**Kick-off: mobile picking robot for training warehouses**

Colleges and training warehouses that teach order picking want a robot that works among students and can be opened up afterwards. We will build them a driverless vehicle with a six-axis collaborative arm, a gripper and a rack for bins. Plan on 20 a year. The build cost should stay near 45,000 euro, arm included.

What it has to do:

- Pick a Euro bin (400 x 300 x 75 mm, up to 3 kg filled) whose rim is 1.0 m above the floor and up to 0.4 m ahead of the vehicle, and set it on its own rack. We may add a part to the bins. Students put them back up to 50 mm off their mark.
- Carry bins on two levels, 100 N on each. The robot itself need only load one level.
- Carry 10 kg at the arm's flange, tool included. The flange is ISO 9409-1-50-4-M6.
- Drive nose first into bays 1.4 m wide and line up sideways there, with no room to turn round.
- Reach 1 m/s, and cross sills and dips of 5 mm.
- Work 4.5 h between charges at a mean 450 W from a 48 V supply, then recharge unattended within 2 h.
- Fit the sites' goods lifts: without the arm, at most 1.55 m long and 1.05 m wide; loaded, at most 450 kg.
- Notice people on every side and stop for them.
- Keep cardboard dust out of the arm's joints. The halls are dry and heated.
- Let a college technician reach the batteries and every joint's electronics with hand tools.

We are a small builder of special machines with two fitters on this job. No single mould or pattern may cost more than 3,000 euro, so choose shapes that live with that.

---

**What the brief loads**

At 450 kg each wheel carries 450 × 9.81 / 4 = 1,104 N. Climbing a 5 mm sill on a 190 mm wheel moves the support 30 mm ahead of the axle, so it takes 1,104 × 0.0304 = 34 N m at that wheel. The arm's worst case is 10 kg at full stretch, the bin's is its overhang from the gripper. Energy is 4.5 h × 450 W = 2.03 kWh usable.

**Lining up in a bay too narrow to turn**

| Choice | Options weighed | Decision |
|---|---|---|
| Drive | Two driven wheels and castors: no sideways move, and the body sweeps about 1.5 m when it turns. Four steered wheels: eight motors. Four Mecanum wheels: four motors | Mecanum |
| Wheel mounting | Rigid: a dip can lift one wheel, and sideways drive needs all four. Sprung swing arms | Swing arms |
| Arm's seat | Upright on deck: shoulder only 362 mm high, and the foot takes deck space. Upright on roof: competes with the rack. On a 45° front slope: shoulder at 614 mm, controls beneath | Slope |
| Arm | Bought complete: its joints are not ours to open, and its price weighs on the cost aim. Own joints from bought motors and reducers | Own |
| Battery | Lead blocks of the same case size, 28 Ah: four hold 1.34 kWh, too little even if emptied. LiFePO4, 50 Ah | LiFePO4 |

**Wheels that stay on the floor**

Each swing arm turns on a 35 mm bar and bears on a 370 N/mm elastomer spring. At 400 kg loaded, a wheel carries 981 N and sags 2.7 mm. One wheel in a 5 mm dip loses 370 × 5 / 4 = 463 N, so it still presses on the floor. A steel stop limits upward travel to 2°.

The wheel's middle lies 1 mm from the middle of the outer 6007 bearing, so the shaft has almost no overhang and the gearbox takes only torque. The wheel stands 94 mm outside the spring, which puts 1,104 × 0.094 = 104 N m into the pivot bar: 25 MPa at its root.

The gear motors give 50 N m continuously and 120 N m at peak, against the sill's 34. At 720°/s the wheel runs at 1.19 m/s.

Eight rollers per wheel sit at 45° between two bent discs. Their polyurethane treads are moulded onto stepped cores, whose shoulders take the traction along the roller.

**An arm on a slope**

With links of 612 and 572 mm, the brief's farthest bin puts the wrist about 0.7 m from the shoulder. The 10 kg case sets the drives:

| Joint | Static load | Continuous torque |
|---|---|---|
| Shoulder | 10 × 9.81 × 1.33 = 130 N m, plus about 124 for 21 kg of arm at 0.6 m | 272 N m |
| Base, tilted 45° | 0.71 × 254 = 180 N m, plus a few for the arm's sideways offset | 272 N m |
| Elbow | 10 × 9.81 × 0.72 = 71 N m, plus about 37 for forearm and wrists | 132 N m |
| Wrists, 3 kg bin | 3 × 9.81 × 0.53 = 16 N m, plus about 6 for hand and wrists | 40 N m |

The arm's own masses are estimates. Six joints use three sizes, built alike: frameless motor, 100:1 strain wave reducer with crossed roller bearing, two encoders and a brake. Shoulder and elbow share rotor bearings, rotor seals and most brake parts, which serves the cost aim.

The brake pin catches a star on a friction clutch. At the shoulder, 450 N on two faces with friction 0.35 and a mean radius of 16.8 mm slips at 5.3 N m, or about 530 N m at the joint. That is above the drive's 330 N m peak and below the reducer's 650 N m momentary limit.

**Taking a bin by its ledge**

A printed ledge on the bin gives the pads a flat 7 mm plate. The fingers open to 85 mm. A self-locking M8 screw drives both: at 1.2 N m and a thread friction of 0.15 it pushes with about 1,450 N, which leaves about 200 N at each pad. ISO/TS 15066 allows only 140 N on a hand, so the gripper's driver must hold back its full torque until the pads are on the ledge; that limit isn't in the model yet.

The ledge stands out 87 mm, and the bin's centre is 204 mm beyond the pads' middle: 3 × 9.81 × 0.204 = 6.0 N m. At 200 N, the two pad forces must then act 30 mm apart. A finger's sprung knee gives when the force lies within about 4 mm of the pad's palm end, so the 66 mm pads leave them 62 mm. With fingers, pads and ledge 35 mm shorter, the forces would need 27 mm and have 27 mm: no margin, and a falling bin could hurt a student. On the rack, the bin sits back against a strip on the rear spreader, so that the ledge's tip stays 33 mm behind the shelf's front end.

A stereo camera above the hand finds bins that are off their mark; a force sensor feels contact.

**Pieces and processes at 20 a year**

| Pieces | Material | Process and what it asks |
|---|---|---|
| Chassis plates | S235 | Laser cut, welded; tabs locate the spars |
| Deck, 15 mm | 6061-T6 | Laser cut, tapped; about 29 kg |
| Sixteen skirts | ABS, 3 mm | Vacuum formed; 3° draft, rounded edges |
| Housing frame; panels | 6063-T6 tube; 5052-H32 | Sawn, welded; laser cut, folded |
| Swing arms; hubs | 6061-T6 | Milled; turned |
| Wheel discs; shafts | S235; 42CrMo4 | Cut, bent, then drilled; turned |
| Joint housings, forearm elbow | A356 | Sand cast, bored; cored rooms |
| Motor carriers | 6061-T6 | Turned; bearing seat and reducer pilot in one chucking |
| Rotor shafts | 42CrMo4 | Turned; seal neck hardened and ground |
| Arm tubes | 6063-T6 | Sawn; pinned and bonded to turned ends |
| Joint caps; bin ledge | ASA; PETG | Printed, no mould |
| Gripper palms, fingers | 6061-T6 | Milled |
| Gripper yoke; nut | 42CrMo4; phosphor bronze | Milled, hardened; turned |
| Rack | 6063-T6 slotted profile | Sawn |

The limit on tools rules out injection moulds for skirts and caps. A steel deck would add about 55 kg and put the loaded robot over 450 kg.

**Power, cables and stopping**

Four 12.8 V, 50 Ah blocks store 2.56 kWh. Using 80% gives 2.05 kWh. As the blocks fade, that share must rise: once they hold only 2.25 kWh, it takes 90% to give 2.03 kWh, and they are due for exchange. A pickup let into the floor plate charges at 25 A; a rear socket gives 8 A. The arm's control box runs on 230 V from an inverter, which costs some efficiency.

The arm's power and bus wires pass through hollow joint shafts. Camera and sensor cables run outside, with loops at wrist and elbow. A retractor pays out 1,100 mm for base and shoulder through a fairlead with a 25 mm bell radius.

Two 270° laser scanners look out of a slot at opposite corners. Along the sides they look past the slot's back wall. Along the ends, the light band makes the line of sight lean out by 11 mm in 137 mm; over 857 mm that is 69 mm, and the line passes 14 mm outside the far corner. With the scanners 5 mm further in it would pass 43 mm outside, where a leg could go unseen. Scanners and stop buttons act through a safety controller that drops the drives' contactors.

Motors, reducers, bearings, encoders, batteries, scanners, camera and controls are bought.

**Building and opening it**

Weld and coat the chassis, then fit pickup, wheel drives, electrics, scanners, deck and skirts. Pedestal, frame and panels follow. The batteries go in through the deck's hatch before the side panels close. Rack, arm and hand come last; each joint is built on the bench.

For service, lower skirts come off after one or two screws, a lift off their magnets and a pull. A joint's cap and three screws free its board, whose leads let it be plugged outside the housing. The vehicle may be jacked only under its four end ribs.

**Check against the brief**

| Target | Verdict |
|---|---|
| Bin at 1.0 m height, 0.4 m ahead | Met for reach; the wrist is about 0.7 m from the shoulder there and 0.6 m at the rack's upper level, and the links span 1.18 m. The path between has to be worked out |
| 3 kg bin by its ledge | Met by estimate; the pad forces need 30 mm and have 62 mm. To be tested with a full bin |
| Bins 50 mm off | To be tested with the camera |
| Two levels, 100 N each | To be tested at the swivel clamps; only the upper level has a bin stop |
| 10 kg at flange | Not shown; 254 of 272 N m leaves the shoulder 7%, on estimated masses, so full-stretch moves must be gentle. Work out the arm's masses before release; if they come out higher, the shoulder needs a stronger motor and reducer |
| ISO flange | Met; four M6 on a 50 mm circle, 63 mm boss, 31.5 mm recess |
| Sideways in a 1.4 m bay | Met; 0.92 m wide |
| 1 m/s | Met; 1.19 m/s |
| 5 mm sills and dips | Torque suffices; to be tested |
| 4.5 h at 450 W, 48 V | Met with new batteries, by 1%; 4.55 h |
| Recharge in 2 h | To be tested at the pad: 40 Ah / 22.5 A net = 1.8 h, before the current tapers off; 40 Ah / 5.5 A net = 7.3 h by plug. The model has the pickup, but no floor pad yet |
| Size | Met; 1.39 m of 1.55 m with the pendant, 0.92 m of 1.05 m wide; the folded arm's fingers stand out 20 mm more |
| 450 kg loaded | Met by estimate; 380 kg plus 20 kg of bins |
| People on every side | To be tested; each scanner's view passes at most 14 mm outside the far corner, too little to hide a leg. Stopping distance and the arm's contact forces must be worked out first |
| Dust | Gaskets and lip seals fitted; to be tested |
| Access with hand tools | Met; nine M5 screws free a side panel and two M8 the battery strap, three to six M3 a joint's cap |
| 45,000 euro; 3,000 euro per tool | Not costed; shared joint parts, formed skirts, sand castings and printed caps serve them. Parts list, forming tools, patterns and tread mould must be priced before release |

Two more points stay open. The springs have no lock, so a stretched arm with 10 kg dips about 2 mm from body roll, which the camera must allow for. Housing and rack also stand within the arm's range, so soft limits in the controller must keep the arm off them, and the camera off the forearm; these limits have yet to be worked out and set.

design.py (build123d, millimetres) builds the pieces and their assembly, and ends with product, the parts list, where each made piece names the folder of its shop programs. Part 1 of 6:

FILE: design.py
"""Mobile manipulator: Mecanum platform, wedge housing, six-axis collaborative arm, two-finger gripper and bin rack."""

import functools
import math
from collections import defaultdict
from contextlib import contextmanager
from types import SimpleNamespace

from build123d import *


# ---------------------------------------------------------------- platform
LENGTH, WIDTH, DECK_Z = 1365, 920, 235
WAIST_X, WAIST_Y, HIP_X = 235, 425, 425  # the skirts are drawn in between the wheels
BOW_X, CORNER_X, CORNER_R = 660, 640, 68  # the ends are bowed: x at BOW_Y, and at the corner
BOW_Y = 300  # where the end skirts meet the corner skirts
SKIRT_T, SKIRT_DRAFT, SKIRT_EDGE, SKIRT_ROOT, SEAM = 3, 3, 11, 2, 1  # the draft lets the skirts leave their tools
LOWER_Z, UPPER_Z = (18, 88), (135, 215)  # the scanner slot lies between the tiers
SLOT_DEPTH, SLOT_END, SLOT_CORNER = 60, 588, 84  # the slot's back wall, so deep that a scanner sees along side and end to within 15 of the far corner
LIP_X, LIP_Y, LIP_CORNER, LIP_H = 512, 310, 20, 3  # drip lip under the deck
SKIRT_SCREW_X, SKIRT_SCREW_Y, MAGNET_D, MAGNET_H, CUP_T, CUP_DEEP = 535, 332, 20, 8, 2, 1.5
GUARD_Z, GUARD_SIDE_X, GUARD_CORNER_X, GUARD_END_Y = 112, 120, 248, 290  # the screws that lock the lower skirts, deep in the slot
LUG_W, LUG_TOP, LUG_FOOT = 16, 10, 36  # the lugs that take them
RECESS_X, RECESS_TOP, RECESS_Y = (-105, 145), 192, 388
DECK_L, DECK_W, DECK_T, DECK_CORNER, DECK_EDGE = 1200, 790, 15, 80, 2
FLOOR_Z, FLOOR_T, PLATE_T = 20, 5, 6  # chassis
FLOOR_TOP = FLOOR_Z + FLOOR_T
FRAME_TOP = UPPER_Z[1] - SKIRT_T
FRAME_Z = FRAME_TOP - PLATE_T
SPAR_Y, SPAR_END, BULKHEAD_X, END_PLATE_Y = 213, 574, 250, 280  # inner faces
SPAR_TABS, TAB_L = (-540, -180, 180, 540), 40
JACK_RIB = (66, 55, 25)  # reach beyond the end plate, height at its root and at its tip
DUCT_D, DUCT_Z, DUCT_AT, DUCT_Y, END_DUCT_X = 60, 165, 130, 178, 535  # cable holes in spars and bulkheads
LIGHT_BAND = (6, 520, 36)
LIGHT_Z = LOWER_Z[1] + LIGHT_BAND[2] / 2
PAD_T, PAD_D = DECK_Z - DECK_T - FRAME_TOP, 32
SCANNER_AT, SCANNER_D, SCANNER_HOLE = (585, 397), 90, 92  # at two opposite corners; the other two openings are blanked
SCANNER_BACK, SCANNER_EAR = 50, (20, 53)  # its blind back and its ears, along the diagonal and across
BATTERY = (166, 175, 125)  # LiFePO4 block of 12.8 V 50 Ah, in the case size of a 28 Ah lead block
BATTERY_GAP, TRAY_T = 12, 2
HOLD_DOWN_Y, HOLD_DOWN_W, HOLD_DOWN_T, WELD_NUT_H = 190, 36, 8, 6.5

# wheel drives
WHEEL_D, WHEEL_X, WHEEL_Y = 190, 425, 335
AXLE_Z = WHEEL_D / 2
ROLLERS, ROLLER_R, ROLLER_L, ROLLER_ANGLE = 8, 20, 88, 45
ROLLER_PITCH_R = AXLE_Z - ROLLER_R
ROLLER_AXLE_D, ROLLER_SPAN = 10, 90.4
CORE_STEPS = ((26, 36), (22, 60), (18, ROLLER_L))  # diameter, length: the shoulders hold the tread against the traction along the roller
DISC_T, DISC_BEND, DISC_TAB, DISC_REACH, DISC_ROOT = 6, 8, 19, 12, 4.5  # sheet, bend radius, tab width, bend to screw hole, radius under a tab
DISC_EDGE = 6.5  # a tab ends so far beyond its screw, and stays 5.5 inside the wheel's rolling circle
HUB_D, HUB_BORE, HUB_PILOT, HUB_PCD, HUB_SEAT = 106, 77, 81, 95, 30
SWING_Y, SWING_T, SWING_L, SWING_R, PIVOT_D, PIVOT_BUSH = 221, 40, 125, 61, 35, 39
CARTRIDGE_D, CARTRIDGE_FLANGE, GEAR_PCD, GEAR_SHAFT = 74, 118, 100, 22
WHEEL_BEARING = (35, 62, 14)  # 6007
WHEEL_BEARING_AT = (8, 106)  # from the swing arm's inner face
WHEEL_SEAT_AT = 126
SWING_TRAVEL, SPRING_ROOM = 2, FRAME_Z - AXLE_Z - SWING_R
SPRING_D, SPRING_BORE, SPRING_FREE, SPRING_SAG = 40, 13.5, 50, 2.5  # ISO 10069 elastomer spring, 370 N/mm
BUMP_D, REBOUND_W = 13, 30

# ---------------------------------------------------------------- housing and rack
SKIN_T, TUBE, TUBE_WALL, NUT_PLATE_T = 2, 45, 5, 10
HOUSE_X, HOUSE_Y, HOUSE_CORNER = 596, 391, 78
NOSE_Z, SLOPE_X, SLOPE, ROOF_Z = 282, -335, 45, 688
RIDGE_X = SLOPE_X + (ROOF_Z - NOSE_Z) / math.tan(math.radians(SLOPE))
SLOPE_L = (ROOF_Z - NOSE_Z) / math.sin(math.radians(SLOPE))
RAIL_Y = HOUSE_Y - SKIN_T - TUBE / 2
RAIL_END = HOUSE_X - HOUSE_CORNER - 6
BATTEN_X, BATTEN_L = HOUSE_X - SKIN_T - TUBE / 2, 610
SLOPE_SCREWS, ROOF_SCREWS, SILL_SCREWS = (85, 290, 495), (135, 490), (-322, 85, 480)
TOP_RAIL_SCREWS, BATTEN_SCREWS, NOSE_SCREW_X = (135, 308, 480), (-285, 0, 285), -360
SILL_BOLTS, BATTEN_BOLTS = (-440, 0, 380), (-200, 200)
CROSS_RAILS, CROSS_SCREWS = (125, RAIL_END - TUBE / 2), (-140, 140)
BASE_AT, ARM_PLATE, ARM_PLATE_T = 345, 260, 20  # arm's base, up the slope
CHEEK_Y, CHEEK_T, SOLE_X, SOLE_W, SOLE_T = 112, 8, (-290, -60), 330, 10  # pedestal
PROFILE, SLOT_W, SLOT_LIP, SLOT_DEEP, CORE_D = 40, 8.2, 4.5, 12.7, 6.8  # 40 series, slot 8
POST_X, POST_Y, POST_H = 350, RAIL_Y, 502
SHELF_L, SHELF_W, SHELF_PANEL_T, PANEL_LAP = 475, 690, 6, 12
SWIVEL_X, SWIVEL_R, SWIVEL_T, SWIVEL_LOCK, SWIVEL_BOLT = 438, 36, 4, 27, 24
SHELVES = ((792, 10, 282), (1103, 0, 302))  # height of the swivel, tilt, swivel from the front end
BIN, BIN_AT = (300, 400, 75), (410, -20)  # Euro container 400 x 300 x 75
BIN_STOP = (11, 560, 6)  # the strip behind the bin, on the rear spreader's face
HANDLE_W, HANDLE_OUT, MARKER, MARKER_Y = 195, 87, 75, -136
PENDANT, SCREEN, PENDANT_BUTTON = (300, 220, 48), (248, 187), (18, 9)
FAIRLEAD = SimpleNamespace(throat=14, bell=25, body=66, deep=42, flange=96, t=4, pcd=82)  # for the tool cables, in the slope behind the arm

# ---------------------------------------------------------------- arm
BASE_H, UPPER_ARM, FOREARM, FLANGE_OUT = 127, 612, 572, 92
POSE = (4, -47, 159, -163, -100, -6)  # joint angles, from the stretched arm
UPPER_TUBE, FORE_TUBE, TUBE_LAP, BOND_GAP = (110, 3, 0), (90, 3, 180), 30, 0.15  # diameter, wall, side of the pins
UPPER_STRAPS, FORE_STRAPS, STRAP_W = (172, 352, 494), (128, 284, 412), 18
TOOL_CABLE, UPPER_CABLE_SIDE, FORE_CABLE_SIDE = 5, -60, -125  # where the tool cables lie on the tubes
FOOT_D, FOOT_T, FOOT_PCD = 190, 12, 170  # 4 x M8 and two 8 mm dowels on 170
BLEND = 0.2  # between a housing's barrel and branch, as a part of the barrel's radius
CAP_SLANT, CAP_WALL, CAP_LIP = 10, 2.5, (1, 3.5)  # the lip round a cap's rim: how far it stands out, and how high
GASKET_T, GASKET_GAP, STOP_D, STOP_GAP = 1.5, 1.1, 5.6, 0.15  # foam, squeezed by 27%, and by 37% when the cap's stops seat
COLLAR, SEAM_GAP, BAND_T, BAND_GRIP = 1.5, 0.5, 1.2, 0.3  # the rubber bands are stretched into their grooves
BEARING_W, BOARD_T, STAR_T, BRAKE_STROKE, COIL_GAP = 7, 1.6, 2, 3.5, 1.5  # joints' insides
RETAINER_T, RETAINER_GAP, SEAT_LIP = 2, 0.2, 1.5  # the front rotor bearing is clamped between a lip and a retainer, which stands free of the carrier
FRONT_WALL = RETAINER_T + BEARING_W + SEAT_LIP
STAR_AT, FRICTION_T, BACKING_T, SHAFT_END = 14, 1, 1, 20.5  # behind the rear bearing flange: brake star, its washers, the spring's backing ring, rotor shaft's end
CODE_W, CODE_WALL, CODE_GAP, SET_SCREW = 6, 6, 2.5, (3, 5)  # the absolute encoder's ring, its gap to the board, and its set screw
CLUTCH_H, WASHER_GAP, PRELOAD = 4.5, 0.8, 0.2  # room for the clutch's spring, and for the bearings' wave washer; both are drawn so far into what they press
NECK_PLAY, NECK_GAP, SHOULDER_FREE = 0.1, 0.5, 0.3  # the rotor's neck under its seal's size and short of the seal's seat; its shoulder behind the spacer's end
RIM_DROP, DIAPHRAGM_GAP, PILOT_H, CAM_RECESS, HUB_LIP = 2, 1, 3, 4, 1.5  # the reducer's two pilots, the room behind its diaphragm and for its circlip
LOCATING_PIN, TUBE_PIN = (3, 8), (4, 8)  # clock an output flange on its reducer, and a tube on its ends


def sizes(**named):
    return type("Sizes", (), named)


def joint_size(**named):
    """One size of joint. z runs from the crossing of barrel and branch to the output, x along the branch."""
    s = sizes(**named)
    s.branch_r = s.r - 1
    s.band_w = s.branch - s.r - 0.5
    s.spigot_h = s.band_w - 0.5
    s.end = s.out - COLLAR - SEAM_GAP
    s.seat = s.out - s.web - s.gear_l  # the reducer's seat
    s.shoulder = s.seat - s.carrier_t
    s.overhang = (s.motor_l - s.stack) / 2
    s.stack_top = -FRONT_WALL - COIL_GAP - s.overhang  # from here on: from the reducer's seat
    s.carrier_end = -FRONT_WALL - 2 * COIL_GAP - s.motor_l - 2
    s.back = s.carrier_end - BEARING_W
    s.board_z = s.back - s.drive.standoff
    s.code_z = s.board_z + CODE_GAP
    return s


# Rotor parts and the board's outline: shoulder and elbow share one set, the wrists another
BIG_SET = sizes(name="Large", bearing=(30, 42), code="6806", nose=28, bore=24, tube=(22, 1.5), brake_r=27, code_ring=38, post_r=34, board_r=46, board_hole=22,
                seal=(26, 34, 4), flats=26.4, clutch_d=39, backing=40,
                clip=sizes(t=1.5, groove=26.6, slot=1.6, lug=4.7, back=3.2, gap=4.2))  # DIN 471
SMALL_SET = sizes(name="Small", bearing=(20, 32), code="6804", nose=18, bore=15, tube=(14, 1), brake_r=19.5, code_ring=26, post_r=27, board_r=33, board_hole=14,
                  seal=(17, 23, 3), flats=17, clutch_d=25.5, backing=25,
                  clip=sizes(t=1.2, groove=17, slot=1.3, lug=3.9, back=2.4, gap=3.6))  # DIN 471
# Boards, motor plugs and motor leads, for peaks of 22, 15 and 5.4 A. A phase has one contact and one lead in each row of the plug
LARGE_DRIVE = sizes(name="Large", amps=24, standoff=45, plug_r=37, pitch=5.7, rows=2, plug_h=16, lead=2.6, lead_hole=10, pegs=(39.3, 10.9, 3))  # Mega-Fit, 2 x 23 A and 2 x 1.5 mm2
ELBOW_DRIVE = sizes(name="Elbow", amps=16, standoff=30, plug_r=34.9, pitch=3, rows=2, plug_h=10, lead=1.8, lead_hole=8)  # Micro-Fit, 2 x 8.5 A and 2 x 0.75 mm2
SMALL_DRIVE = sizes(name="Small", amps=6, standoff=30, plug_r=27.4, pitch=3, rows=1, plug_h=10, lead=1.6, lead_hole=6)  # Micro-Fit, 8.5 A and 0.5 mm2
# spring: the clutch's wave spring (thickness, turns, free height, newtons as fitted). On two faces with a friction of 0.35 the brakes slip at 530, 190 and 68 N m
# at the joint. A pack that is 0.3 long, or 0.6 short by scatter and wear, gives 580 to 430, 205 to 160 and 74 to 56 N m: above the drive's peak,
# and under the reducer's momentary limit (650, 370 and 140 N m).
SHOULDER = joint_size(name="Shoulder", r=75, wall=5, out=88, branch=93, cap=88, cap_screws=6, socket=68.5, radial=(5, 16, 12), radial_at=11, pin=(4, 10), web=8, hub=65, well=58, ring=58, ring_t=14,
                      gear=32, gear_nm=281, gear_d=142, gear_l=44, gear_h=24, gear_pcd=132, gear_out=58, out_pcd=100, screw=5, gear_screws=(45, 16), carrier_t=6,
                      motor=94, motor_nm=3.6, stack=26, motor_l=40, gap_d=68, rotor_bore=55, rim=2.4, rotor=BIG_SET, drive=LARGE_DRIVE, spring=(0.75, 4, 7.6, 450), peak=330, speed=120)
ELBOW = joint_size(name="Elbow", r=58, wall=4.5, out=61, branch=72, cap=73, cap_screws=4, socket=52, radial=(4, 12, 10), radial_at=8, pin=(4, 10), web=6, hub=50, well=43, ring=45.5, ring_t=12,
                   gear=25, gear_nm=140, gear_d=110, gear_l=34, gear_h=20, gear_pcd=102, gear_out=44, out_pcd=77, screw=4, gear_screws=(35, 12), carrier_t=5,
                   motor=76, motor_nm=1.75, stack=22, motor_l=31, gap_d=55, rotor_bore=44, rim=2, rotor=BIG_SET, drive=ELBOW_DRIVE, spring=(0.5, 4, 8.3, 160), peak=150, speed=180)
WRIST = joint_size(name="Wrist", r=45, wall=4.5, out=60, branch=56, cap=60, cap_screws=3, socket=39.5, radial=(3, 6, 8), radial_at=6, pin=(3, 8), web=5, hub=36, well=30.5, ring=32.5, ring_t=10,
                   gear=17, gear_nm=51, gear_d=80, gear_l=26, gear_h=16, gear_pcd=74, gear_out=30, out_pcd=54, screw=3, gear_screws=(30, 10), carrier_t=5,
                   motor=50, motor_nm=0.54, stack=14, motor_l=22, gap_d=35, rotor_bore=26, rim=1.6, rotor=SMALL_SET, drive=SMALL_DRIVE, spring=(0.35, 5, 7.8, 87), peak=54, speed=180)
GEAR_SCREWS, OUT_SCREWS, RATIO, EFFICIENCY = 12, 16, 100, 0.75
SEAT_TIGHT, JOURNAL_TIGHT, DOWEL_TIGHT = 0.02, 0.01, 0.03  # wheel bearings' seats N7, journals k5, reamed holes under their dowels
SEAT_FREE, PILOT_PLAY, SOCKET_PLAY = 0.01, 0.03, 0.06  # on the diameter: rotor bearings' seats H6, pilots, spigots in their sockets
END_FLOAT = 0.2  # behind a wheel's second bearing, so that the screws don't squeeze the pair
POST_ANGLES, COVER_ANGLES = (90, 210, 330), (30, 150, 270)
SET_SCREW_ANGLE = 180  # where a housing's slanted rim is lowest, so that a key reaches the encoder ring
BRAKE_ANGLE, READER_ANGLE, LEAD_ANGLE = 180, 240, -10  # where the leads start
BRAKE_PLUG_ANGLE, READER_PLUG_ANGLE, MOTOR_PLUG_ANGLE = 145, 300, 60  # and where they are plugged

# ---------------------------------------------------------------- tool
ISO_PCD, ISO_RECESS, ISO_BOSS = 50, 31.5, 63  # ISO 9409-1-50-4-M6
RING_D, RING_T, CAMERA_UP = 140, 4, 94
CAMERA = (175, 33, 30)
SENSOR_D, SENSOR_H, COUPLING_D, COUPLING_T = 86, 38, 75, 11
COUPLING_BOLTS, PALM_BOLTS = (14, 29), (26, 11)
PALM_W, PALM_H, PALM_T, PALM_NECK, PALM_STEP = 74, 78, 25, 15, 40  # one half: PALM_T thick below the step, PALM_NECK above
CRANK_AT, LINK_AT, LINK_L, CRANK_TAIL = (31, 52), (13, 70), 57, 17
CRANK_T, LINK_T, PIN_D, PAD_IN, PAD_THICK = 10, 4, 5, 6, 2
PIN_SEAT, FORK_W = PIN_D - DOWEL_TIGHT, CRANK_T + 0.6
FINGER_ANGLE, FINGER_RANGE, TAIL_LEVEL = 20, (-5, 41), 18  # the links' lean from the tool axis: as drawn, shut to open, with the tail level
KNEE_T, KNEE_STEP, KNEE_ROOT, KNEE_FLAT, KNEE_NOSE, KNEE_ROUND = 20, 32, 9, 6, 8.5, 0.8  # the outer link's fork, and the knuckle's head in it
KNEE_SPRING, KNEE_SPRING_X = sizes(wire=0.7, outer=5, coils=11, free=21, fitted=15), 4.5
PALM_PAD = (30, 26)
GRIP_MOTOR, GRIP_DRIVER, LEAD_SCREW = (42, 37), (36, 7), (8, 1.25)  # flat motor 21 long and one planetary stage with the screw's bearing 16; the driver lies in the coupling
YOKE_W, YOKE_H, YOKE_T, NUT_D, NUT_FLANGE = 38, 13, 24, 12, (15, 1.5)

# ---------------------------------------------------------------- threads and screws
TRIPOD = 6.35  # 1/4-20 UNC
PITCH = {2: 0.4, 2.5: 0.45, 3: 0.5, 4: 0.7, 5: 0.8, 6: 1, TRIPOD: 1.27, 8: 1.25, 10: 1.5, 16: 1.5}
TAP_DRILL = {2: 1.6, 2.5: 2.05, 3: 2.5, 4: 3.3, 5: 4.2, 6: 5, 8: 6.8, 10: 8.5}
CLEAR = {2: 2.4, 2.5: 2.9, 3: 3.4, 4: 4.5, 5: 5.5, 6: 6.6, 8: 9, 10: 11}
CAP_HEAD = {2: (3.8, 1.5), 2.5: (4.5, 2), 3: (5.5, 2.5), 4: (7, 3), 5: (8.5, 4), 6: (10, 5), 8: (13, 6), 10: (16, 8)}  # diameter, key
BUTTON_HEAD = {4: 7.6, 5: 9.5, 6: 10.5, 8: 14}
SMALL_KEY = {2.5: 1.5, 3: 2, 4: 2.5, 5: 3, 6: 4, 8: 5, 10: 6}

ON, UNDER = (Align.CENTER, Align.CENTER, Align.MIN), (Align.CENTER, Align.CENTER, Align.MAX)
X, Y, Z = Vector(1, 0, 0), Vector(0, 1, 0), Vector(0, 0, 1)
FLIP = Rot(180, 0, 0)
SIDES = (-1, 1)
CORNERS = [(sx, sy) for sx in SIDES for sy in SIDES]


# ================================================================ features
FEATURES, _building = {}, []


def piece(build):
    """Builds a piece once, and keeps its features (turned profile, flat pattern, drilled holes) for the programs."""
    @functools.cache
    @functools.wraps(build)
    def built(*size):
        _building.append(SimpleNamespace(holes=[], grooves=[]))
        part = build(*size)
        FEATURES[id(part)] = _building.pop()
        return part
    return built


def sin(angle):
    return math.sin(math.radians(angle))


def cos(angle):
    return math.cos(math.radians(angle))


def tan(angle):
    return math.tan(math.radians(angle))


def frame(at, z=Z, x=None):
    return Plane(origin=at, z_dir=z, x_dir=x).location


def spot(place, *point):
    return (place * Pos(*point)).position


def heading(place, way):
    return (place * Pos(way)).position - place.position


def circle_of(radius, angles, z=0, start=0):
    """Places on a bolt circle, by their angles or their number."""
    angles = [start + 360 * k / angles for k in range(angles)] if isinstance(angles, int) else angles
    return [Rot(0, 0, a) * Pos(radius, 0, z) for a in angles]


def spokes(radius, count, z):
    """Places round a cylinder that look outward."""
    return [p * Rot(0, 90, 0) for p in circle_of(radius, count, z, 180 / count)]


def grid(xs, ys, z=0):
    return [Pos(x, y, z) for x in xs for y in ys]


def both(value):
    return (-value, value)


def outline(*corners):
    """A face through corners (x, y), or (x, y, radius) where they are rounded."""
    points = [Vector(c[0], c[1]) for c in corners]
    if sum(a.cross(b).Z for a, b in zip(points, points[1:] + points[:1])) < 0:
        return outline(*corners[::-1])
    face = Face(Wire.make_polygon(points))
    for point, corner in zip(points, corners):
        if len(corner) > 2 and corner[2]:
            face = face.fillet_2d(corner[2], [min(face.vertices(), key=lambda v: (v.center() - point).length)])
    return face


def turned(*corners):
    """Revolves the profile (r, z), or (r, z, chamfer), about z."""
    points = []
    for before, corner, after in zip(corners[-1:] + corners[:-1], corners, corners[1:] + corners[:1]):
        here = Vector(corner[0], corner[1])
        points += [here + (Vector(n[0], n[1]) - here).normalized() * corner[2] for n in (before, after)] if len(corner) > 2 else [here]
    _building[-1].profile = [(p.X, p.Y) for p in points]
    revolve(Plane.XZ * outline(*_building[-1].profile), Axis.Z)


def ring(bore, outside, low, high, edge=0):
    edge = (edge,) if edge else ()
    turned((bore / 2, low, *edge), (outside / 2, low, *edge), (outside / 2, high, *edge), (bore / 2, high, *edge))


def grooved(d, middle, width):
    """A groove round a turned piece, down to the diameter d."""
    revolve(Plane.XZ * outline(*[(d / 2 + r, middle + z * width / 2) for r, z in ((0, -1), (3, -1), (3, 1), (0, 1))]), Axis.Z, mode=Mode.SUBTRACT)
    _building[-1].grooves.append(SimpleNamespace(d=d, middle=middle, width=width))


def drilled(places, d, depth, tap=0, thread=0, sink=0, sunk=0, ream=False):
    """Holes down from each place. tap: a thread of that size, so deep; sink: a countersink for that screw, its head sunk so far."""
    with Locations(*places):
        Cylinder(d / 2, depth, align=UNDER, mode=Mode.SUBTRACT)
        if tap:
            Cylinder(tap / 2, thread, align=UNDER, mode=Mode.SUBTRACT)
        if sink:
            with Locations((0, 0, 1)):
                Cone(d / 2, 1.12 * sink + sunk + 1, 1.12 * sink + sunk + 1 - d / 2, align=UNDER, mode=Mode.SUBTRACT)
    _building[-1].holes += [SimpleNamespace(at=p.position, along=heading(p, -Z), d=d, depth=depth, tap=tap, thread=thread, ream=ream,
                                            sink=sink and 2.24 * sink + 2 * sunk) for p in places]


def tapped(places, size, thread):
    drilled(places, TAP_DRILL[size], thread + 3 * PITCH[size], size, thread)


def tapped_through(places, size, wall):
    drilled(places, TAP_DRILL[size], wall, size, wall)


def countersunk(places, size, wall, sunk=0):
    drilled(places, CLEAR[size], wall, sink=size, sunk=sunk)


def holes(places, d):
    """Round holes in the sketch."""
    with Locations(*places):
        Circle(d / 2, mode=Mode.SUBTRACT)


def sheet(base, thickness, flanges=(), radius=None):
    """Sheet metal on z = 0. A flange (start, end, angle, sketch) leaves the base on the left of its edge; its sketch has x along the edge, and y = 0 where the bend ends."""
    radius = radius or thickness
    _building[-1].sheet = SimpleNamespace(base=base, thickness=thickness, flanges=flanges, radius=radius)
    extrude(base, thickness, dir=Z)
    legs = []
    for start, end, angle, sketch in flanges:
        along = Vector(end) - Vector(start)
        edge, centre = frame(start, x=along), thickness + radius if angle > 0 else -radius
        root = Face(Wire.make_polygon([spot(edge, x, 0, z) for x, z in ((0, 0), (along.length, 0), (along.length, thickness), (0, thickness))]))
        revolve(root, Axis(spot(edge, 0, 0, centre), along * (1 if angle > 0 else -1)), abs(angle))
        legs.append(edge * Pos(0, 0, centre) * Rot(angle, 0, 0) * Pos(0, 0, -centre))
        extrude(legs[-1] * sketch, thickness, dir=heading(legs[-1], Z))
    return legs


def leg(width, length, radius=0):
    return outline((0, 0), (width, 0), (width, length, radius), (0, length, radius))


def hexagon(across_flats):
    return Face(Wire.make_polygon([p.position for p in circle_of(across_flats / 2 / cos(30), 6)]))


def female(places, size, depth):
    """The tapped holes of a bought unit, for the parts list."""
    return [{"male": False, "d": size, "pitch": PITCH[size], "from": tuple(p.position), "to": tuple(spot(p, 0, 0, -depth))} for p in places]


def male(size, start, end, pitch=None):
    return [{"male": True, "d": size, "pitch": pitch or PITCH[size], "from": (0, 0, start), "to": (0, 0, end)}]


# ================================================================ standard parts
@piece
def make_cap_screw(d, length):
    head, key = CAP_HEAD[d]
    with BuildPart() as screw:
        turned((0, -length), (d / 2, -length, 0.12 * d), (d / 2, 0), (head / 2, 0), (head / 2, d, 0.09 * d), (0, d))
        extrude(Pos(0, 0, d) * hexagon(key), 0.55 * d, dir=-Z, mode=Mode.SUBTRACT)
    return screw.part


@piece
def make_button_screw(d, length):
    r, high = BUTTON_HEAD[d] / 2, 0.55 * d
    with BuildPart() as screw:
        with BuildSketch(Plane.XZ):
            with BuildLine():
                Polyline((0.4 * d, high), (0, high), (0, -length), (0.38 * d, -length), (d / 2, 0.12 * d - length), (d / 2, 0), (r, 0), (r, 0.15 * high))
                RadiusArc((r, 0.15 * high), (0.4 * d, high), -1.1 * r)
            make_face()
        revolve(axis=Axis.Z)
        extrude(Pos(0, 0, high) * hexagon(SMALL_KEY[d]), 0.35 * d, dir=-Z, mode=Mode.SUBTRACT)
    return screw.part


@piece
def make_flat_screw(d, length):
    with BuildPart() as screw:
        turned((0, -length), (d / 2, -length, 0.1 * d), (d / 2, -0.62 * d), (1.12 * d, 0), (0, 0))
        extrude(hexagon(SMALL_KEY[d]), 0.4 * d, dir=-Z, mode=Mode.SUBTRACT)
    return screw.part


@piece
def make_set_screw(d, length):
    with BuildPart() as screw:
        turned((0, -length), (d / 2, -length, 0.12 * d), (d / 2, 0), (0, 0))
        extrude(hexagon(d / 2), 0.65 * d, dir=-Z, mode=Mode.SUBTRACT)
    return screw.part


@piece
def make_dowel(d, length):
    with BuildPart() as pin:
        turned((0, 0), (d / 2, 0, 0.1 * d), (d / 2, length, 0.1 * d), (0, length))
    return pin.part


@piece
def make_ring(bore, outside, width, edge=0):
    with BuildPart() as part:
        ring(bore, outside, 0, width, edge)
    return part.part


def raceway(d, width):
    return [(d / 2, 0), (d / 2, width / 2 - 1), (d / 2 + 1, width / 2), (d / 2, width / 2 + 1), (d / 2, width)]


@piece
def make_inner_ring(bore, outside, width):
    with BuildPart() as race:
        turned((bore / 2, 0), *raceway(bore + 0.32 * (outside - bore), width), (bore / 2, width))
    return race.part


@piece
def make_outer_ring(bore, outside, width):
    with BuildPart() as race:
        turned((outside / 2, 0, 0.3), *raceway(bore + 0.33 * (outside - bore), width), (outside / 2, width, 0.3))
    return race.part


@piece
def make_flanged_bush(bore, outside, length, flange, lip):
    with BuildPart() as bush:
        turned((bore / 2, lip), (flange / 2, lip), (flange / 2, 0), (outside / 2, 0), (outside / 2, lip - length, 0.3), (bore / 2, lip - length))
    return bush.part


@piece
def make_standoff(d, length, across_flats, stud):
    with BuildPart() as post:
        extrude(hexagon(across_flats), length, dir=Z)
        Cylinder(d / 2, stud, align=UNDER)
        drilled([Pos(0, 0, length)], d, min(2.5 * d, length - 2))
    return post.part


@piece
def make_key(width, height, length):
    with BuildPart() as key:
        with BuildSketch():
            SlotOverall(length, width)
        extrude(amount=height)
    return key.part


# ================================================================ platform: skirts
def quartered(*corners, tip=()):
    """An outline that is symmetric both ways, from the corners of its first quarter and the tip on the x axis."""
    half = [*corners, *tip, *[(c[0], -c[1], *c[2:]) for c in corners[::-1]]]
    return outline(*half, *[(-c[0], *c[1:]) for c in half[::-1]])


def outer_plan():
    return quartered((WAIST_X + 14, WAIST_Y, 100), (HIP_X, WIDTH / 2, 250), (CORNER_X, WIDTH / 2, CORNER_R), (BOW_X, BOW_Y, 600), tip=[(LENGTH / 2 + 7.5, 0, 1500)])


def inner_plan(depth, end, corner):
    """Follows the waist at a depth, and passes outside the wheels and behind the scanners."""
    waist, hip = WAIST_Y - depth, WIDTH / 2 - depth
    return quartered((WAIST_X + 30, waist, 20), (WAIST_X + 75, hip, 20), (end - corner, hip, 20), (end, hip - corner, 20))


def drafted(plan, inset, low, high):
    face = Face(plan.outer_wire().offset_2d(-inset)) if inset else plan
    return Solid.extrude_taper(Pos(0, 0, low) * face, Z * (high - low), SKIRT_DRAFT)


@functools.cache
def skirt_form(upper, inset):
    """A tier all round, as a solid: its outside, or with inset the face of the forming tool."""
    low, high = UPPER_Z if upper else LOWER_Z
    step = quartered((LIP_X - LIP_CORNER, LIP_Y, 16), (LIP_X, LIP_Y - LIP_CORNER, 16)) if upper else inner_plan(SLOT_DEPTH, SLOT_END, SLOT_CORNER)
    with BuildPart() as form:
        add(drafted(outer_plan(), inset, low - 2, high - inset))
        fillet(form.faces().sort_by(Axis.Z)[-1].edges(), SKIRT_EDGE - inset)
        add(drafted(step, inset * (1 - tan(SKIRT_DRAFT)), high - inset, skirt_top(upper) + 8))
        ledge = next(face for face in form.faces() if face.inner_wires())
        fillet(ledge.inner_wires()[0].edges(), SKIRT_ROOT + inset)
    return form.part


def skirt_top(upper):
    return UPPER_Z[1] + LIP_H if upper else UPPER_Z[0] - 4


HANDS = {"right-hand corner": 1, "left-hand corner": -1}
SKIRT_PARTS = ("side", "end", *HANDS)  # half a tier; the other half is the same, turned round
HALF_TURNS = (Rot(0, 0, 0), Rot(0, 0, 180))


def skirt_box(upper, part):
    """What is kept of the tier."""
    if part == "side":
        middle, size = (0, -WIDTH / 2), (2 * WAIST_X, WIDTH / 2)
    elif part == "end":
        middle, size = (LENGTH / 2, 0), (LENGTH / 3, 2 * BOW_Y)
    else:
        middle, size = (WAIST_X + LENGTH / 4, HANDS[part] * (BOW_Y + WIDTH / 4)), (LENGTH / 2, WIDTH / 2)
    low = (UPPER_Z if upper else LOWER_Z)[0]
    return Pos(*middle, low) * Box(size[0] - SEAM, size[1] - SEAM, skirt_top(upper) - low, align=ON, mode=Mode.PRIVATE)


def skirt_fixings(upper, part):  # screws for the upper tier, reached through the deck; magnets under the lower one
    if part in HANDS:
        points = [Pos(x, HANDS[part] * y) for x, y in (((300, SKIRT_SCREW_Y), (SKIRT_SCREW_X, SKIRT_SCREW_Y)) if upper else ((295, 406), (520, 428), (622, 322)))]
    elif part == "end":
        points = grid([SKIRT_SCREW_X if upper else 636], both(235))
    else:
        points = grid(both(190), [-SKIRT_SCREW_Y if upper else -392])
    return [p * Pos(0, 0, UPPER_Z[1] if upper else LOWER_Z[1] - SKIRT_T) for p in points]


def all_skirt_fixings(upper, z):
    return [turn * Pos(p.position.X, p.position.Y, z) for turn in HALF_TURNS for part in SKIRT_PARTS for p in skirt_fixings(upper, part)]


def guard_screws(part):
    """On the back wall of the slot, looking out of it"""
    if part == "end":
        feet = [Pos(SLOT_END, y) for y in both(GUARD_END_Y)]
    else:
        side = HANDS.get(part, -1)
        feet = [Pos(x, side * (WAIST_Y - SLOT_DEPTH)) * Rot(0, 0, 90 * side) for x in ([GUARD_CORNER_X] if part in HANDS else both(GUARD_SIDE_X))]
    return [foot * Pos(0, 0, LOWER_Z[1]) * Rot(0, -SKIRT_DRAFT, 0) * frame((0, 0, GUARD_Z - LOWER_Z[1]), X, Y) for foot in feet]


GUARD_SCREWS = [turn * place for turn in HALF_TURNS for part in SKIRT_PARTS for place in guard_screws(part)]
DIAGONAL, SCANNER_SLOT_L = Rot(0, 0, 45), 69


def square_backed(d, back):
    with BuildSketch(mode=Mode.PRIVATE) as shape:
        Circle(d / 2)
        Rectangle(back, d, align=(Align.MAX, Align.CENTER))
    return shape.face()


def scanner_slot():
    """Open toward the inside, so that the skirt comes off past the scanner."""
    return Pos(*SCANNER_AT) * DIAGONAL * square_backed(SCANNER_HOLE, SCANNER_SLOT_L)


def scanner_opening(part):
    return Pos(SCANNER_AT[0], HANDS[part] * SCANNER_AT[1], LOWER_Z[1] - SKIRT_T)


@piece
def make_skirt(upper, part, recess=False):
    with BuildPart() as skirt:
        add(skirt_form(upper, 0) & skirt_box(upper, part))
        add(skirt_form(upper, SKIRT_T), mode=Mode.SUBTRACT)
        if upper:
            drilled(skirt_fixings(upper, part), 6.5, SKIRT_T + 0.5)
        elif part == "right-hand corner":
            extrude(Pos(0, 0, LOWER_Z[1] - SKIRT_T - 0.5) * scanner_slot(), UPPER_Z[0], dir=Z, mode=Mode.SUBTRACT)
        elif part == "left-hand corner":
            with Locations(scanner_opening(part)):
                Cylinder(SCANNER_HOLE / 2, 2 * SKIRT_T + 1, mode=Mode.SUBTRACT)
        elif part == "end":
            drilled([frame((SLOT_END, 0, LIGHT_Z), X)], 8, 2 * SKIRT_T)  # for the light band's lead
        if not upper:
            drilled(guard_screws(part), 6.5, SKIRT_T + 0.5)
        if recess:
            extrude(Plane.XZ.offset(RECESS_Y) * recess_outline(), 60, dir=-Y, mode=Mode.SUBTRACT)
    return skirt.part


@piece
def make_skirt_lug():  # stands on the floor plate, leans with the slot's back wall, and takes a screw through it
    bend = (FLOOR_TOP + 2 * PLATE_T - LOWER_Z[1] - (PLATE_T - SKIRT_T) * sin(SKIRT_DRAFT)) / cos(SKIRT_DRAFT) + LOWER_Z[1] - GUARD_Z
    with BuildPart() as lug:
        with BuildSketch(mode=Mode.PRIVATE) as flat:
            add(Pos(-LUG_W / 2, bend) * leg(LUG_W, LUG_TOP - bend, 4))
        sheet(flat.sketch, PLATE_T, [((LUG_W / 2, bend), (-LUG_W / 2, bend), 90 - SKIRT_DRAFT, leg(LUG_W, LUG_FOOT, 4))])
        tapped_through([Pos(0, 0, PLATE_T)], 5, PLATE_T)
    return lug.part


@piece
def make_blanking_plate():
    with BuildPart() as plate:
        with BuildSketch(mode=Mode.PRIVATE) as flat:
            Circle(SCANNER_HOLE / 2 - BOND_GAP)
        sheet(flat.sketch, SKIRT_T)
    return plate.part


@piece
def make_pot_magnet():
    with BuildPart() as magnet:
        turned((0, -8), (2.5, -8, 0.5), (2.5, 0), (MAGNET_D / 2, 0, 0.5), (MAGNET_D / 2, MAGNET_H, 0.5), (0, MAGNET_H))
    return magnet.part


@piece
def make_strike_cup():
    r = MAGNET_D / 2 + 0.8
    with BuildPart() as cup:
        turned((0, 0), (r + 1.5, 0), (r + 1.5, -CUP_T - CUP_DEEP), (r, -CUP_T - CUP_DEEP, 0.5), (r, -CUP_T), (0, -CUP_T))
    return cup.part


def recess_outline():
    left, right = RECESS_X
    return outline((left, UPPER_Z[0] - 10), (right, UPPER_Z[0] - 10), (right, RECESS_TOP, 8), (left, RECESS_TOP, 8))


CONTROLS = [(Pos(x, 162), d) for x, d in ((-40, 22.3), (25, 22.3), (82, 14.3), (112, 14.3))]  # isolator, emergency stop, service sockets; 22 and 14 mm panel holes
NECK_L = 11
RECESS_SCREWS, CLINCH_D = grid((-60, 20, 100), [-342], FRAME_TOP), 5.4
RECESS_PLACE = Pos(0, 2 - RECESS_Y, 0) * Rot(90, 0, 0)


@piece
def make_control_recess():
    (left, right), low, high = (RECESS_X[0] + 2, RECESS_X[1] - 2), UPPER_Z[0] + 2, FRAME_Z - 4
    with BuildPart() as recess:
        with BuildSketch(mode=Mode.PRIVATE) as back:
            add(outline((left, low), (right, low), (right, high - 4), (right - 4, high - 4), (right - 4, high), (left + 4, high), (left + 4, high - 4), (left, high - 4)))
            for place, d in CONTROLS:
                holes([place], d)
        cheek = leg(high - 4 - low, 28)
        sheet(back.sketch, 2, [((left, low), (left, high - 4), 90, cheek), ((right, high - 4), (right, low), 90, cheek),
                               ((left + 4, high), (right - 4, high), -90, leg(right - left - 8, 56, 4))])
        drilled([RECESS_PLACE.inverse() * p * Pos(0, 0, -PLATE_T) for p in RECESS_SCREWS], CLINCH_D, 2)
    return recess.part


@piece
def make_clinch_nut():
    with BuildPart() as nut:
        turned((2, 2.5), (4, 2.5, 0.3), (4, 0), (CLINCH_D / 2 + 0.04, 0), (CLINCH_D / 2 + 0.04, -1.5), (2, -1.5))
    return nut.part


@piece
def make_control_panel():
    with BuildPart() as panel:
        with BuildSketch(mode=Mode.PRIVATE) as flat:
            with Locations((sum(RECESS_X) / 2, 166)):
                RectangleRounded(RECESS_X[1] - RECESS_X[0] - 8, 56, 3)
            for place, d in CONTROLS:
                holes([place], d)
        sheet(flat.sketch, 1)
    return panel.part


@piece
def make_panel_head(d, neck, high):
    """What a switch or socket has in front of a 3 mm panel, with its threaded neck through it."""
    with BuildPart() as head:
        turned((0, -NECK_L), (neck / 2, -NECK_L), (neck / 2, 0), (neck / 2 + 3.5, 0), (neck / 2 + 3.5, 4), (0.35 * d, 4), (0.35 * d, high / 2), (d / 2, high / 2, 0.6), (d / 2, high, d / 10), (0, high))
    return head.part


@piece
def make_isolator_knob():
    """A round knob with a lock in its middle."""
    with BuildPart() as knob:
        turned((0, -NECK_L), (11, -NECK_L), (11, 0), (19, 0), (19, 8, 1), (16, 8), (15, 22, 2), (7, 22), (7, 14), (0, 14))
    return knob.part


@piece
def make_isolator_lock():
    with BuildPart() as lock:
        turned((0, 14), (7, 14), (7, 23, 0.8), (0, 23))
        with Locations((0, 0, 23)):
            Box(2, 8, 5, align=UNDER, mode=Mode.SUBTRACT)
    return lock.part


@piece
def make_panel_block(wide, deep, neck):
    with BuildPart() as block:
        with Locations((0, 0, -3)):
            Box(wide, wide, deep, align=UNDER)
        chamfer(block.edges().filter_by(Axis.Z), wide / 8)
        drilled([Pos(0, 0, -3)], neck, NECK_L - 1)
    return block.part


@piece
def make_light_band():
    with BuildPart() as band:
        Box(*LIGHT_BAND, align=ON)
        fillet(band.edges().filter_by(Axis.Z), 2)
    return band.part


SCANNER_BOLTS = [DIAGONAL * p for p in grid([-SCANNER_EAR[0]], both(SCANNER_EAR[1]))]
SCANNER_PLACES = [turn * Pos(*SCANNER_AT, FLOOR_TOP) for turn in HALF_TURNS]


@piece
def make_scanner_body():
    with BuildPart() as body:
        Cylinder(SCANNER_D / 2, LOWER_Z[1] - SKIRT_T - FLOOR_TOP - 2, align=ON)
        with BuildSketch():
            for ear in SCANNER_BOLTS:
                bar((0, 0), (ear.position.X, ear.position.Y), 18)
        extrude(amount=5)
        drilled([p * Pos(0, 0, 5) for p in SCANNER_BOLTS], CLEAR[5], 5)
    return body.part


@piece
def make_scanner_head():
    low, high, r = LOWER_Z[1] - SKIRT_T - FLOOR_TOP - 2, UPPER_Z[0] - FLOOR_TOP - 1, SCANNER_D / 2
    with BuildPart() as head:
        turned((0, low), (r, low), (r, low + 12), (r - 3, low + 14), (r, high - 8), (r, high, 2), (0, high))
        back = [(-20, 20), (-r, r), (-SCANNER_BACK, r)]  # fills the skirt's slot behind the window, within the quarter that the scanner doesn't see
        extrude(Pos(0, 0, low) * DIAGONAL * outline(*back, *[(x, -y) for x, y in back[::-1]]), high - low - 2, dir=Z)
    return head.part


# ================================================================ platform: chassis
DECK_BOLTS, HATCH_W = grid((-480, -270, -75, 200, 480), both(264)), 400
HATCHES = ((-545, -385), (-55, 185), (385, 545))  # over the front bay, the batteries and the rear bay
BUFFERS = grid(both(WHEEL_X), both(SWING_Y + SWING_T / 2))
PIVOT_X = WHEEL_X - SWING_L
BAY_X, BAY_POSTS, BAY_POST_H, BAY_T = 520, grid(both(40), both(186)), 10, 5
PICKUP, PICKUP_AT, PICKUP_EAR, PICKUP_BOLTS = (160, 250, 14), Pos(400, 0), (100, 286, 3), grid(both(35), both(135))  # let into the floor, flush with its underside
SOLE_BOLTS = grid((-265, -175, -85), both(148))
GLAND_D, ANTENNA_AT = 16, Pos(150, 170)  # on each end plate, behind the plastic skirt
TRUNK, TRUNK_D, CHEEK_HOLE_Z = Pos(-120, 0), 70, 375  # where the cables pass deck and pedestal
FLOOR_EARTH, DECK_EARTH, LUG_L, LUG_T = Pos(-213, 90), Pos(140, 240), 11, 2
# Electrical units: length, width, height; each stands on a foot with a screw at both ends.
FOOT_OUT, UNIT_FOOT = 14, 3
AMPLIFIER, CONTROLLER, INVERTER, CHARGER, FUSE = (170, 90, 58), (450, 168, 150), (330, 120, 110), (280, 56, 100), (100, 44, 45)
SAFETY, CONVERTER, SWITCH, COMPUTER, CONTACTOR, MINUS_BAR = (100, 95, 100), (90, 70, 60), (70, 80, 90), (150, 100, 60), (58, 56, 72), (70, 40, 45)
PRECHARGE, RETRACTOR = (60, 34, 40), (CROSS_RAILS[1] - CROSS_RAILS[0] - FOOT_OUT, 120, 45)
ACROSS = Rot(0, 0, 90)
FRONT_BAY = [(SAFETY, Pos(0, -105) * ACROSS), (CONVERTER, Pos(0, 22) * ACROSS), (SWITCH, Pos(0, 132) * ACROSS)]
REAR_BAY = [(COMPUTER, Pos(0, -85) * ACROSS), (CONTACTOR, Pos(18, 48) * ACROSS), (CONTACTOR, Pos(18, 135) * ACROSS), (PRECHARGE, Pos(-30, 70) * ACROSS)]
ON_FLOOR = [(CHARGER, Pos(213, 0) * ACROSS), (MINUS_BAR, Pos(-213, 0) * ACROSS)]
ON_DECK = [(CONTROLLER, Pos(285, 0) * ACROSS), (INVERTER, Pos(-70, 263))]
AMPLIFIER_Z, FUSE_Z = 82, 92
ON_SPAR = [(AMPLIFIER, Pos(x, AMPLIFIER_Z)) for x in both(DUCT_AT)] + [(FUSE, Pos(0, FUSE_Z) * ACROSS)]


def feet(size, z=0):
    return grid(both((size[0] + FOOT_OUT) / 2), [0], z)


def unit_screws(units, z=0):
    return [place * foot for size, place in units for foot in feet(size, z)]

@piece
def make_unit(size):
    long, wide, high = size
    with BuildPart() as unit:
        Box(long, wide, high, align=ON)
        chamfer(unit.edges().filter_by(Axis.X).group_by(Axis.Z)[-1], 3)
        Box(long + 2 * FOOT_OUT, wide - 8, UNIT_FOOT, align=ON)
        if long > 140:  # cooling ribs
            with Locations((0, 0, high)), GridLocations(long / 10, 1, 8, 1):
                Box(long / 25, wide, 10, mode=Mode.SUBTRACT)
        drilled(feet(size, UNIT_FOOT), CLEAR[5], UNIT_FOOT)
    return unit.part


@piece
def make_floor_plate():
    notch, side = 80, WHEEL_Y - 62
    with BuildPart() as plate:
        with BuildSketch(mode=Mode.PRIVATE) as flat:
            add(quartered((WAIST_X, WAIST_Y - 12), (WHEEL_X - notch, WAIST_Y + 8, 6), (WHEEL_X - notch, side, 10), (WHEEL_X + notch, side, 10),
                          (WHEEL_X + notch, WIDTH / 2 - 12, 6), (CORNER_X - 11, WIDTH / 2 - 12, CORNER_R - 10), (BOW_X - 12, BOW_Y, 100)))
            with Locations(*grid(SPAR_TABS, both(SPAR_Y + PLATE_T / 2))):
                Rectangle(TAB_L + 0.6, PLATE_T + 0.6, mode=Mode.SUBTRACT)
            with Locations(PICKUP_AT):
                RectangleRounded(PICKUP[0] + 2, PICKUP[1] + 2, 21, mode=Mode.SUBTRACT)
            holes(grid([0], both(HOLD_DOWN_Y)), CLEAR[8])
        sheet(flat.sketch, FLOOR_T)
        top = Pos(0, 0, FLOOR_T)
        bays = [Pos(x, 0) * p for x in both(BAY_X) for p in BAY_POSTS]
        scanners = [Pos(0, 0, -FLOOR_TOP) * s * p for s in SCANNER_PLACES for p in SCANNER_BOLTS]
        pickup = [PICKUP_AT * p for p in PICKUP_BOLTS]
        tapped_through([top * p for p in all_skirt_fixings(False, 0) + bays + scanners + pickup + unit_screws(ON_FLOOR) + [FLOOR_EARTH]], 5, FLOOR_T)
    return plate.part


@piece
def make_spar():
    with BuildPart() as spar:
        with BuildSketch(mode=Mode.PRIVATE) as flat:
            add(outline((-SPAR_END, FLOOR_TOP), (SPAR_END, FLOOR_TOP), (SPAR_END, FRAME_Z), (-SPAR_END, FRAME_Z)))
            with Locations(*grid(SPAR_TABS, [FLOOR_TOP])):
                Rectangle(TAB_L, 2 * FLOOR_T - 1)
            holes(grid(both(WHEEL_X), [AXLE_Z + 1]), CARTRIDGE_FLANGE + 10)
            holes(grid(both(PIVOT_X), [AXLE_Z]), PIVOT_D + 0.3)
            holes(grid(both(DUCT_AT) + both(END_DUCT_X), [DUCT_Z]), DUCT_D)
        sheet(flat.sketch, PLATE_T)
        tapped_through(unit_screws(ON_SPAR, PLATE_T), 5, PLATE_T)
    return spar.part


@piece
def make_cross_plate(half, *openings):
    with BuildPart() as plate:
        with BuildSketch(mode=Mode.PRIVATE) as flat:
            add(outline((-half, FLOOR_TOP), (half, FLOOR_TOP), (half, FRAME_Z), (-half, FRAME_Z)))
            for y, z, d in openings:
                holes([Pos(y, z)], d)
        sheet(flat.sketch, PLATE_T)
    return plate.part


def make_bulkhead():
    return make_cross_plate(SPAR_Y, *[(y, DUCT_Z, DUCT_D) for y in both(DUCT_Y)])


def make_end_plate():
    return make_cross_plate(END_PLATE_Y, (0, LIGHT_Z, GLAND_D), (ANTENNA_AT.position.X, ANTENNA_AT.position.Y, GLAND_D + 0.4))


@piece
def make_jack_rib():
    """Carries a spar on through the end plate to the floor plate's edge. A toe jack goes under one of the four, and nowhere else."""
    reach, root, tip = JACK_RIB
    with BuildPart() as rib:
        with BuildSketch(mode=Mode.PRIVATE) as flat:
            add(outline((0, 0), (reach, 0), (reach, tip, 6), (0, root)))
        sheet(flat.sketch, PLATE_T)
    return rib.part


@piece
def make_top_frame():
    with BuildPart() as plate:
        with BuildSketch(mode=Mode.PRIVATE) as flat:
            add(inner_plan(SLOT_DEPTH + 8, SLOT_END - 8, SLOT_CORNER - 3))
            RectangleRounded(2 * BULKHEAD_X - 8, 2 * SPAR_Y - 24, 12, mode=Mode.SUBTRACT)
            with Locations(*grid(both((BULKHEAD_X + SPAR_END) / 2 + 6), [0])):
                RectangleRounded(SPAR_END - BULKHEAD_X - 18, 2 * SPAR_Y - 20, 6, mode=Mode.SUBTRACT)
        sheet(flat.sketch, PLATE_T)
        top = Pos(0, 0, PLATE_T)
        tapped_through(all_skirt_fixings(True, PLATE_T), 5, PLATE_T)
        tapped_through([top * p for p in DECK_BOLTS], 10, PLATE_T)
        drilled([top * p for p in BUFFERS], CLEAR[8], PLATE_T)
        countersunk([Pos(0, 0, -FRAME_Z) * p for p in RECESS_SCREWS], 4, PLATE_T, sunk=0.2)
    return plate.part


PIVOT_END = SWING_Y + SWING_T + 2.6


@piece
def make_rod(d, length, thread, depth):
    """A length of bright bar, tapped at both ends."""
    with BuildPart() as rod:
        Cylinder(d / 2, length)
        tapped([turn * Pos(0, 0, length / 2) for turn in (Rot(0, 0, 0), FLIP)], thread, depth)
    return rod.part


def make_pivot_axle():
    return make_rod(PIVOT_D, 2 * PIVOT_END, 10, 20)


@piece
def make_deck_pad():
    with BuildPart() as pad:
        with BuildSketch(mode=Mode.PRIVATE) as flat:
            Circle(PAD_D / 2)
        sheet(flat.sketch, PAD_T)
        tapped_through([Pos(0, 0, PAD_T)], 10, PAD_T)
    return pad.part


FRONT_BATTEN_X = SKIN_T - BATTEN_X
FRAME_BOLTS = grid(SILL_BOLTS, both(RAIL_Y)) + grid((FRONT_BATTEN_X, BATTEN_X), BATTEN_BOLTS)


@piece
def make_deck():
    with BuildPart() as deck:
        with BuildSketch(mode=Mode.PRIVATE) as flat:
            add(quartered((DECK_L / 2 - DECK_CORNER, DECK_W / 2, 8), (DECK_L / 2, DECK_W / 2 - DECK_CORNER, 8)))
            holes([TRUNK], TRUNK_D)  # for the cables, the skirts' screws and the hand
            holes(all_skirt_fixings(True, 0), 12)
            for start, end in HATCHES:
                with Locations(((start + end) / 2, 0)):
                    RectangleRounded(end - start, HATCH_W, 20, mode=Mode.SUBTRACT)
        sheet(flat.sketch, DECK_T)
        chamfer(deck.faces().sort_by(Axis.Z)[-1].outer_wire().edges(), DECK_EDGE)
        top = Pos(0, 0, DECK_T)
        countersunk([top * p for p in DECK_BOLTS], 10, DECK_T, sunk=0.3)
        tapped_through([top * p for p in SOLE_BOLTS], 10, DECK_T)
        tapped_through([top * p for p in FRAME_BOLTS], 8, DECK_T)
        tapped_through(unit_screws(ON_DECK, DECK_T) + [top * DECK_EARTH], 5, DECK_T)
    return deck.part


@piece
def make_bay_plate(front):
    with BuildPart() as plate:
        with BuildSketch(mode=Mode.PRIVATE) as flat:
            RectangleRounded(100, 396, 6)
            holes(BAY_POSTS, CLEAR[5])
        sheet(flat.sketch, BAY_T)
        tapped_through(unit_screws(FRONT_BAY if front else REAR_BAY, BAY_T), 5, BAY_T)
    return plate.part


@piece
def make_pickup():
    with BuildPart() as coil:
        Box(*PICKUP, align=ON)
        fillet(coil.edges().filter_by(Axis.Z), 20)
        with Locations((0, 0, FLOOR_T)):
            Box(*PICKUP_EAR, align=ON)
        drilled([p * Pos(0, 0, FLOOR_T + PICKUP_EAR[2]) for p in PICKUP_BOLTS], CLEAR[5], PICKUP_EAR[2])
    return coil.part


ANTENNA_STUD = 14


@piece
def make_antenna():
    with BuildPart() as puck:
        turned((0, -ANTENNA_STUD), (GLAND_D / 2, -ANTENNA_STUD, 0.8), (GLAND_D / 2, 0), (25, 0), (23, 26, 4), (0, 26))
    return puck.part


BATTERY_POLES = grid([55], both(62), BATTERY[2] - 12)
BATTERY_PORTS, BATTERY_PORT_D, BATTERY_PORT_H = grid([40], both(15), BATTERY[2]), 8, 5  # keyed M8 sockets: the battery bus in and out


@piece
def make_battery():
    with BuildPart() as block:
        Box(*BATTERY, align=ON)
        fillet(block.edges().filter_by(Axis.Z), 4)
        with Locations(*[p * Pos(12, math.copysign(10, p.position.Y)) for p in BATTERY_POLES]):
            Box(50, 46, 12, align=ON, mode=Mode.SUBTRACT)
        with Locations(*BATTERY_POLES):
            Cylinder(7, 8, align=ON)
        with Locations(*BATTERY_PORTS):
            Cylinder(BATTERY_PORT_D / 2, BATTERY_PORT_H, align=ON)
    return block.part


@piece
def make_battery_tray():
    x, y = BATTERY[0] + BATTERY_GAP / 2, BATTERY[1]
    corners = [(-x, -y), (-x, y), (x, y), (x, -y)]
    with BuildPart() as tray:
        with BuildSketch(mode=Mode.PRIVATE) as flat:
            Rectangle(2 * x, 2 * y)
        sheet(flat.sketch, TRAY_T, [(a, b, 90, leg(math.dist(a, b), 26, 4)) for a, b in zip(corners, corners[1:] + corners[:1])])
    return tray.part


@piece
def make_battery_spacer():
    with BuildPart() as spacer:
        with BuildSketch(mode=Mode.PRIVATE) as flat:
            RectangleRounded(2 * (BATTERY[1] + TRAY_T) - 0.4, BATTERY[2], 3)
        sheet(flat.sketch, BATTERY_GAP)
    return spacer.part


@piece
def make_hold_down():
    with BuildPart() as strap:
        with BuildSketch(mode=Mode.PRIVATE) as flat:
            RectangleRounded(HOLD_DOWN_W, 2 * HOLD_DOWN_Y + 18, 6)
            holes(grid([0], both(HOLD_DOWN_Y)), CLEAR[8])
        sheet(flat.sketch, HOLD_DOWN_T)
    return strap.part


@piece
def make_weld_nut():
    with BuildPart() as nut:
        extrude(hexagon(14), WELD_NUT_H, dir=Z)
        drilled([Pos(0, 0, WELD_NUT_H)], 8, WELD_NUT_H)
    return nut.part


@piece
def make_earth_lug():
    with BuildPart() as lug:
        with BuildSketch():
            bar((0, 0), (LUG_L, 0), 10)
            Circle(2.65, mode=Mode.SUBTRACT)
        extrude(amount=LUG_T)
    return lug.part


# ================================================================ wheel drive, z outward from the swing arm's inner face
GEAR_BOLTS = circle_of(GEAR_PCD / 2, 4, start=45)
HUB_BOLTS = circle_of(HUB_PCD / 2, 4)
DISC_GAP = (ROLLER_SPAN / 2 + DISC_REACH) * sin(ROLLER_ANGLE) + DISC_BEND * (1 - cos(ROLLER_ANGLE))  # a disc's inner face, from the wheel's middle
WHEEL_AT = WHEEL_Y - SWING_Y
HUB_TOP = WHEEL_AT + DISC_GAP + 2
KEYS = ((6, 6, 25, GEAR_SHAFT, -12), (8, 7, 28, HUB_SEAT, WHEEL_SEAT_AT + 15.5))  # DIN 6885: width, height, length, shaft, middle
KEY_DEPTH, KEY_TIGHT = {6: 3.5, 8: 4}, 0.03  # keyseats P9


def key_place(width, shaft, middle):
    return frame((shaft / 2 - KEY_DEPTH[width], 0, middle), X, Z)


def keyway(width, height, shaft, low, high):
    with Locations((0, 0, low)):
        Box(shaft / 2 - KEY_DEPTH[width] + height + 0.3, width + 0.04, high - low, align=(Align.MIN, Align.CENTER, Align.MIN), mode=Mode.SUBTRACT)


def swing_outline():
    r, tip = SWING_R, SWING_L + 32
    return outline((-r, -r, 36), (42, -r, 30), (tip, -27, 28), (tip, 27, 28), (42, r, 30), (-r, r, 36))


@piece
def make_swing_arm():
    with BuildPart() as arm:
        extrude(swing_outline(), SWING_T, dir=Z)
        Cylinder(CARTRIDGE_D / 2, SWING_T, align=ON, mode=Mode.SUBTRACT)
        with Locations((SWING_L, 0)):
            Cylinder(PIVOT_BUSH / 2, SWING_T, align=ON, mode=Mode.SUBTRACT)
        drilled([p * Pos(0, 0, SWING_T) for p in GEAR_BOLTS], CLEAR[8], SWING_T)
    return arm.part


@piece
def make_bearing_housing():
    r, seat, lip = CARTRIDGE_D / 2 - 0.03, (WHEEL_BEARING[1] - SEAT_TIGHT) / 2, WHEEL_BEARING_AT[1] + WHEEL_BEARING[2]
    with BuildPart() as housing:
        turned((seat, 0, 0.8), (r, 0, 0.8), (r, SWING_T), (CARTRIDGE_FLANGE / 2, SWING_T, 0.5), (CARTRIDGE_FLANGE / 2, SWING_T + 12, 0.8), (r, SWING_T + 12, 2),
               (r, lip + 4, 1), (seat - 3, lip + 4, 0.5), (seat - 3, lip), (seat, lip))
        tapped_through([p * Pos(0, 0, SWING_T) * FLIP for p in GEAR_BOLTS], 8, 12)
    return housing.part


@piece
def make_wheel_shaft():
    journal, inner, outer = (WHEEL_BEARING[0] + JOURNAL_TIGHT) / 2, WHEEL_BEARING_AT[0] + WHEEL_BEARING[2], WHEEL_BEARING_AT[1]
    stub, seat, end = GEAR_SHAFT / 2 - 0.02, HUB_SEAT / 2 - 0.02, round(HUB_TOP - 1)
    with BuildPart() as shaft:
        turned((0, -28), (stub, -28, 1), (stub, 6), (journal, 6, 1), (journal, inner), (20, inner, 0.5), (20, outer, 0.5), (journal, outer),
               (journal, WHEEL_SEAT_AT, 0.5), (seat, WHEEL_SEAT_AT), (seat, end, 1), (0, end))
        for width, height, length, d, middle in KEYS:
            add(key_place(width, d, middle) * make_key(width - KEY_TIGHT, height, length), mode=Mode.SUBTRACT)
        tapped([Pos(0, 0, end)], 10, 20)
    return shaft.part


@piece
def make_wheel_hub():
    low, high = WHEEL_AT - DISC_GAP, WHEEL_AT + DISC_GAP
    with BuildPart() as hub:
        turned((HUB_BORE / 2, low - 2, 0.4), (HUB_PILOT / 2, low - 2, 0.4), (HUB_PILOT / 2, low), (HUB_D / 2, low, 0.5), (HUB_D / 2, high, 0.5), (HUB_PILOT / 2, high),
               (HUB_PILOT / 2, HUB_TOP, 0.4), (HUB_SEAT / 2, HUB_TOP, 0.5), (HUB_SEAT / 2, WHEEL_SEAT_AT, 0.5), (HUB_BORE / 2, WHEEL_SEAT_AT))
        keyway(*KEYS[1][:2], HUB_SEAT, WHEEL_SEAT_AT, HUB_TOP)
        tapped([Pos(0, 0, high) * p for p in HUB_BOLTS] + [Pos(0, 0, low) * p * FLIP for p in HUB_BOLTS], 6, 16)
    return hub.part
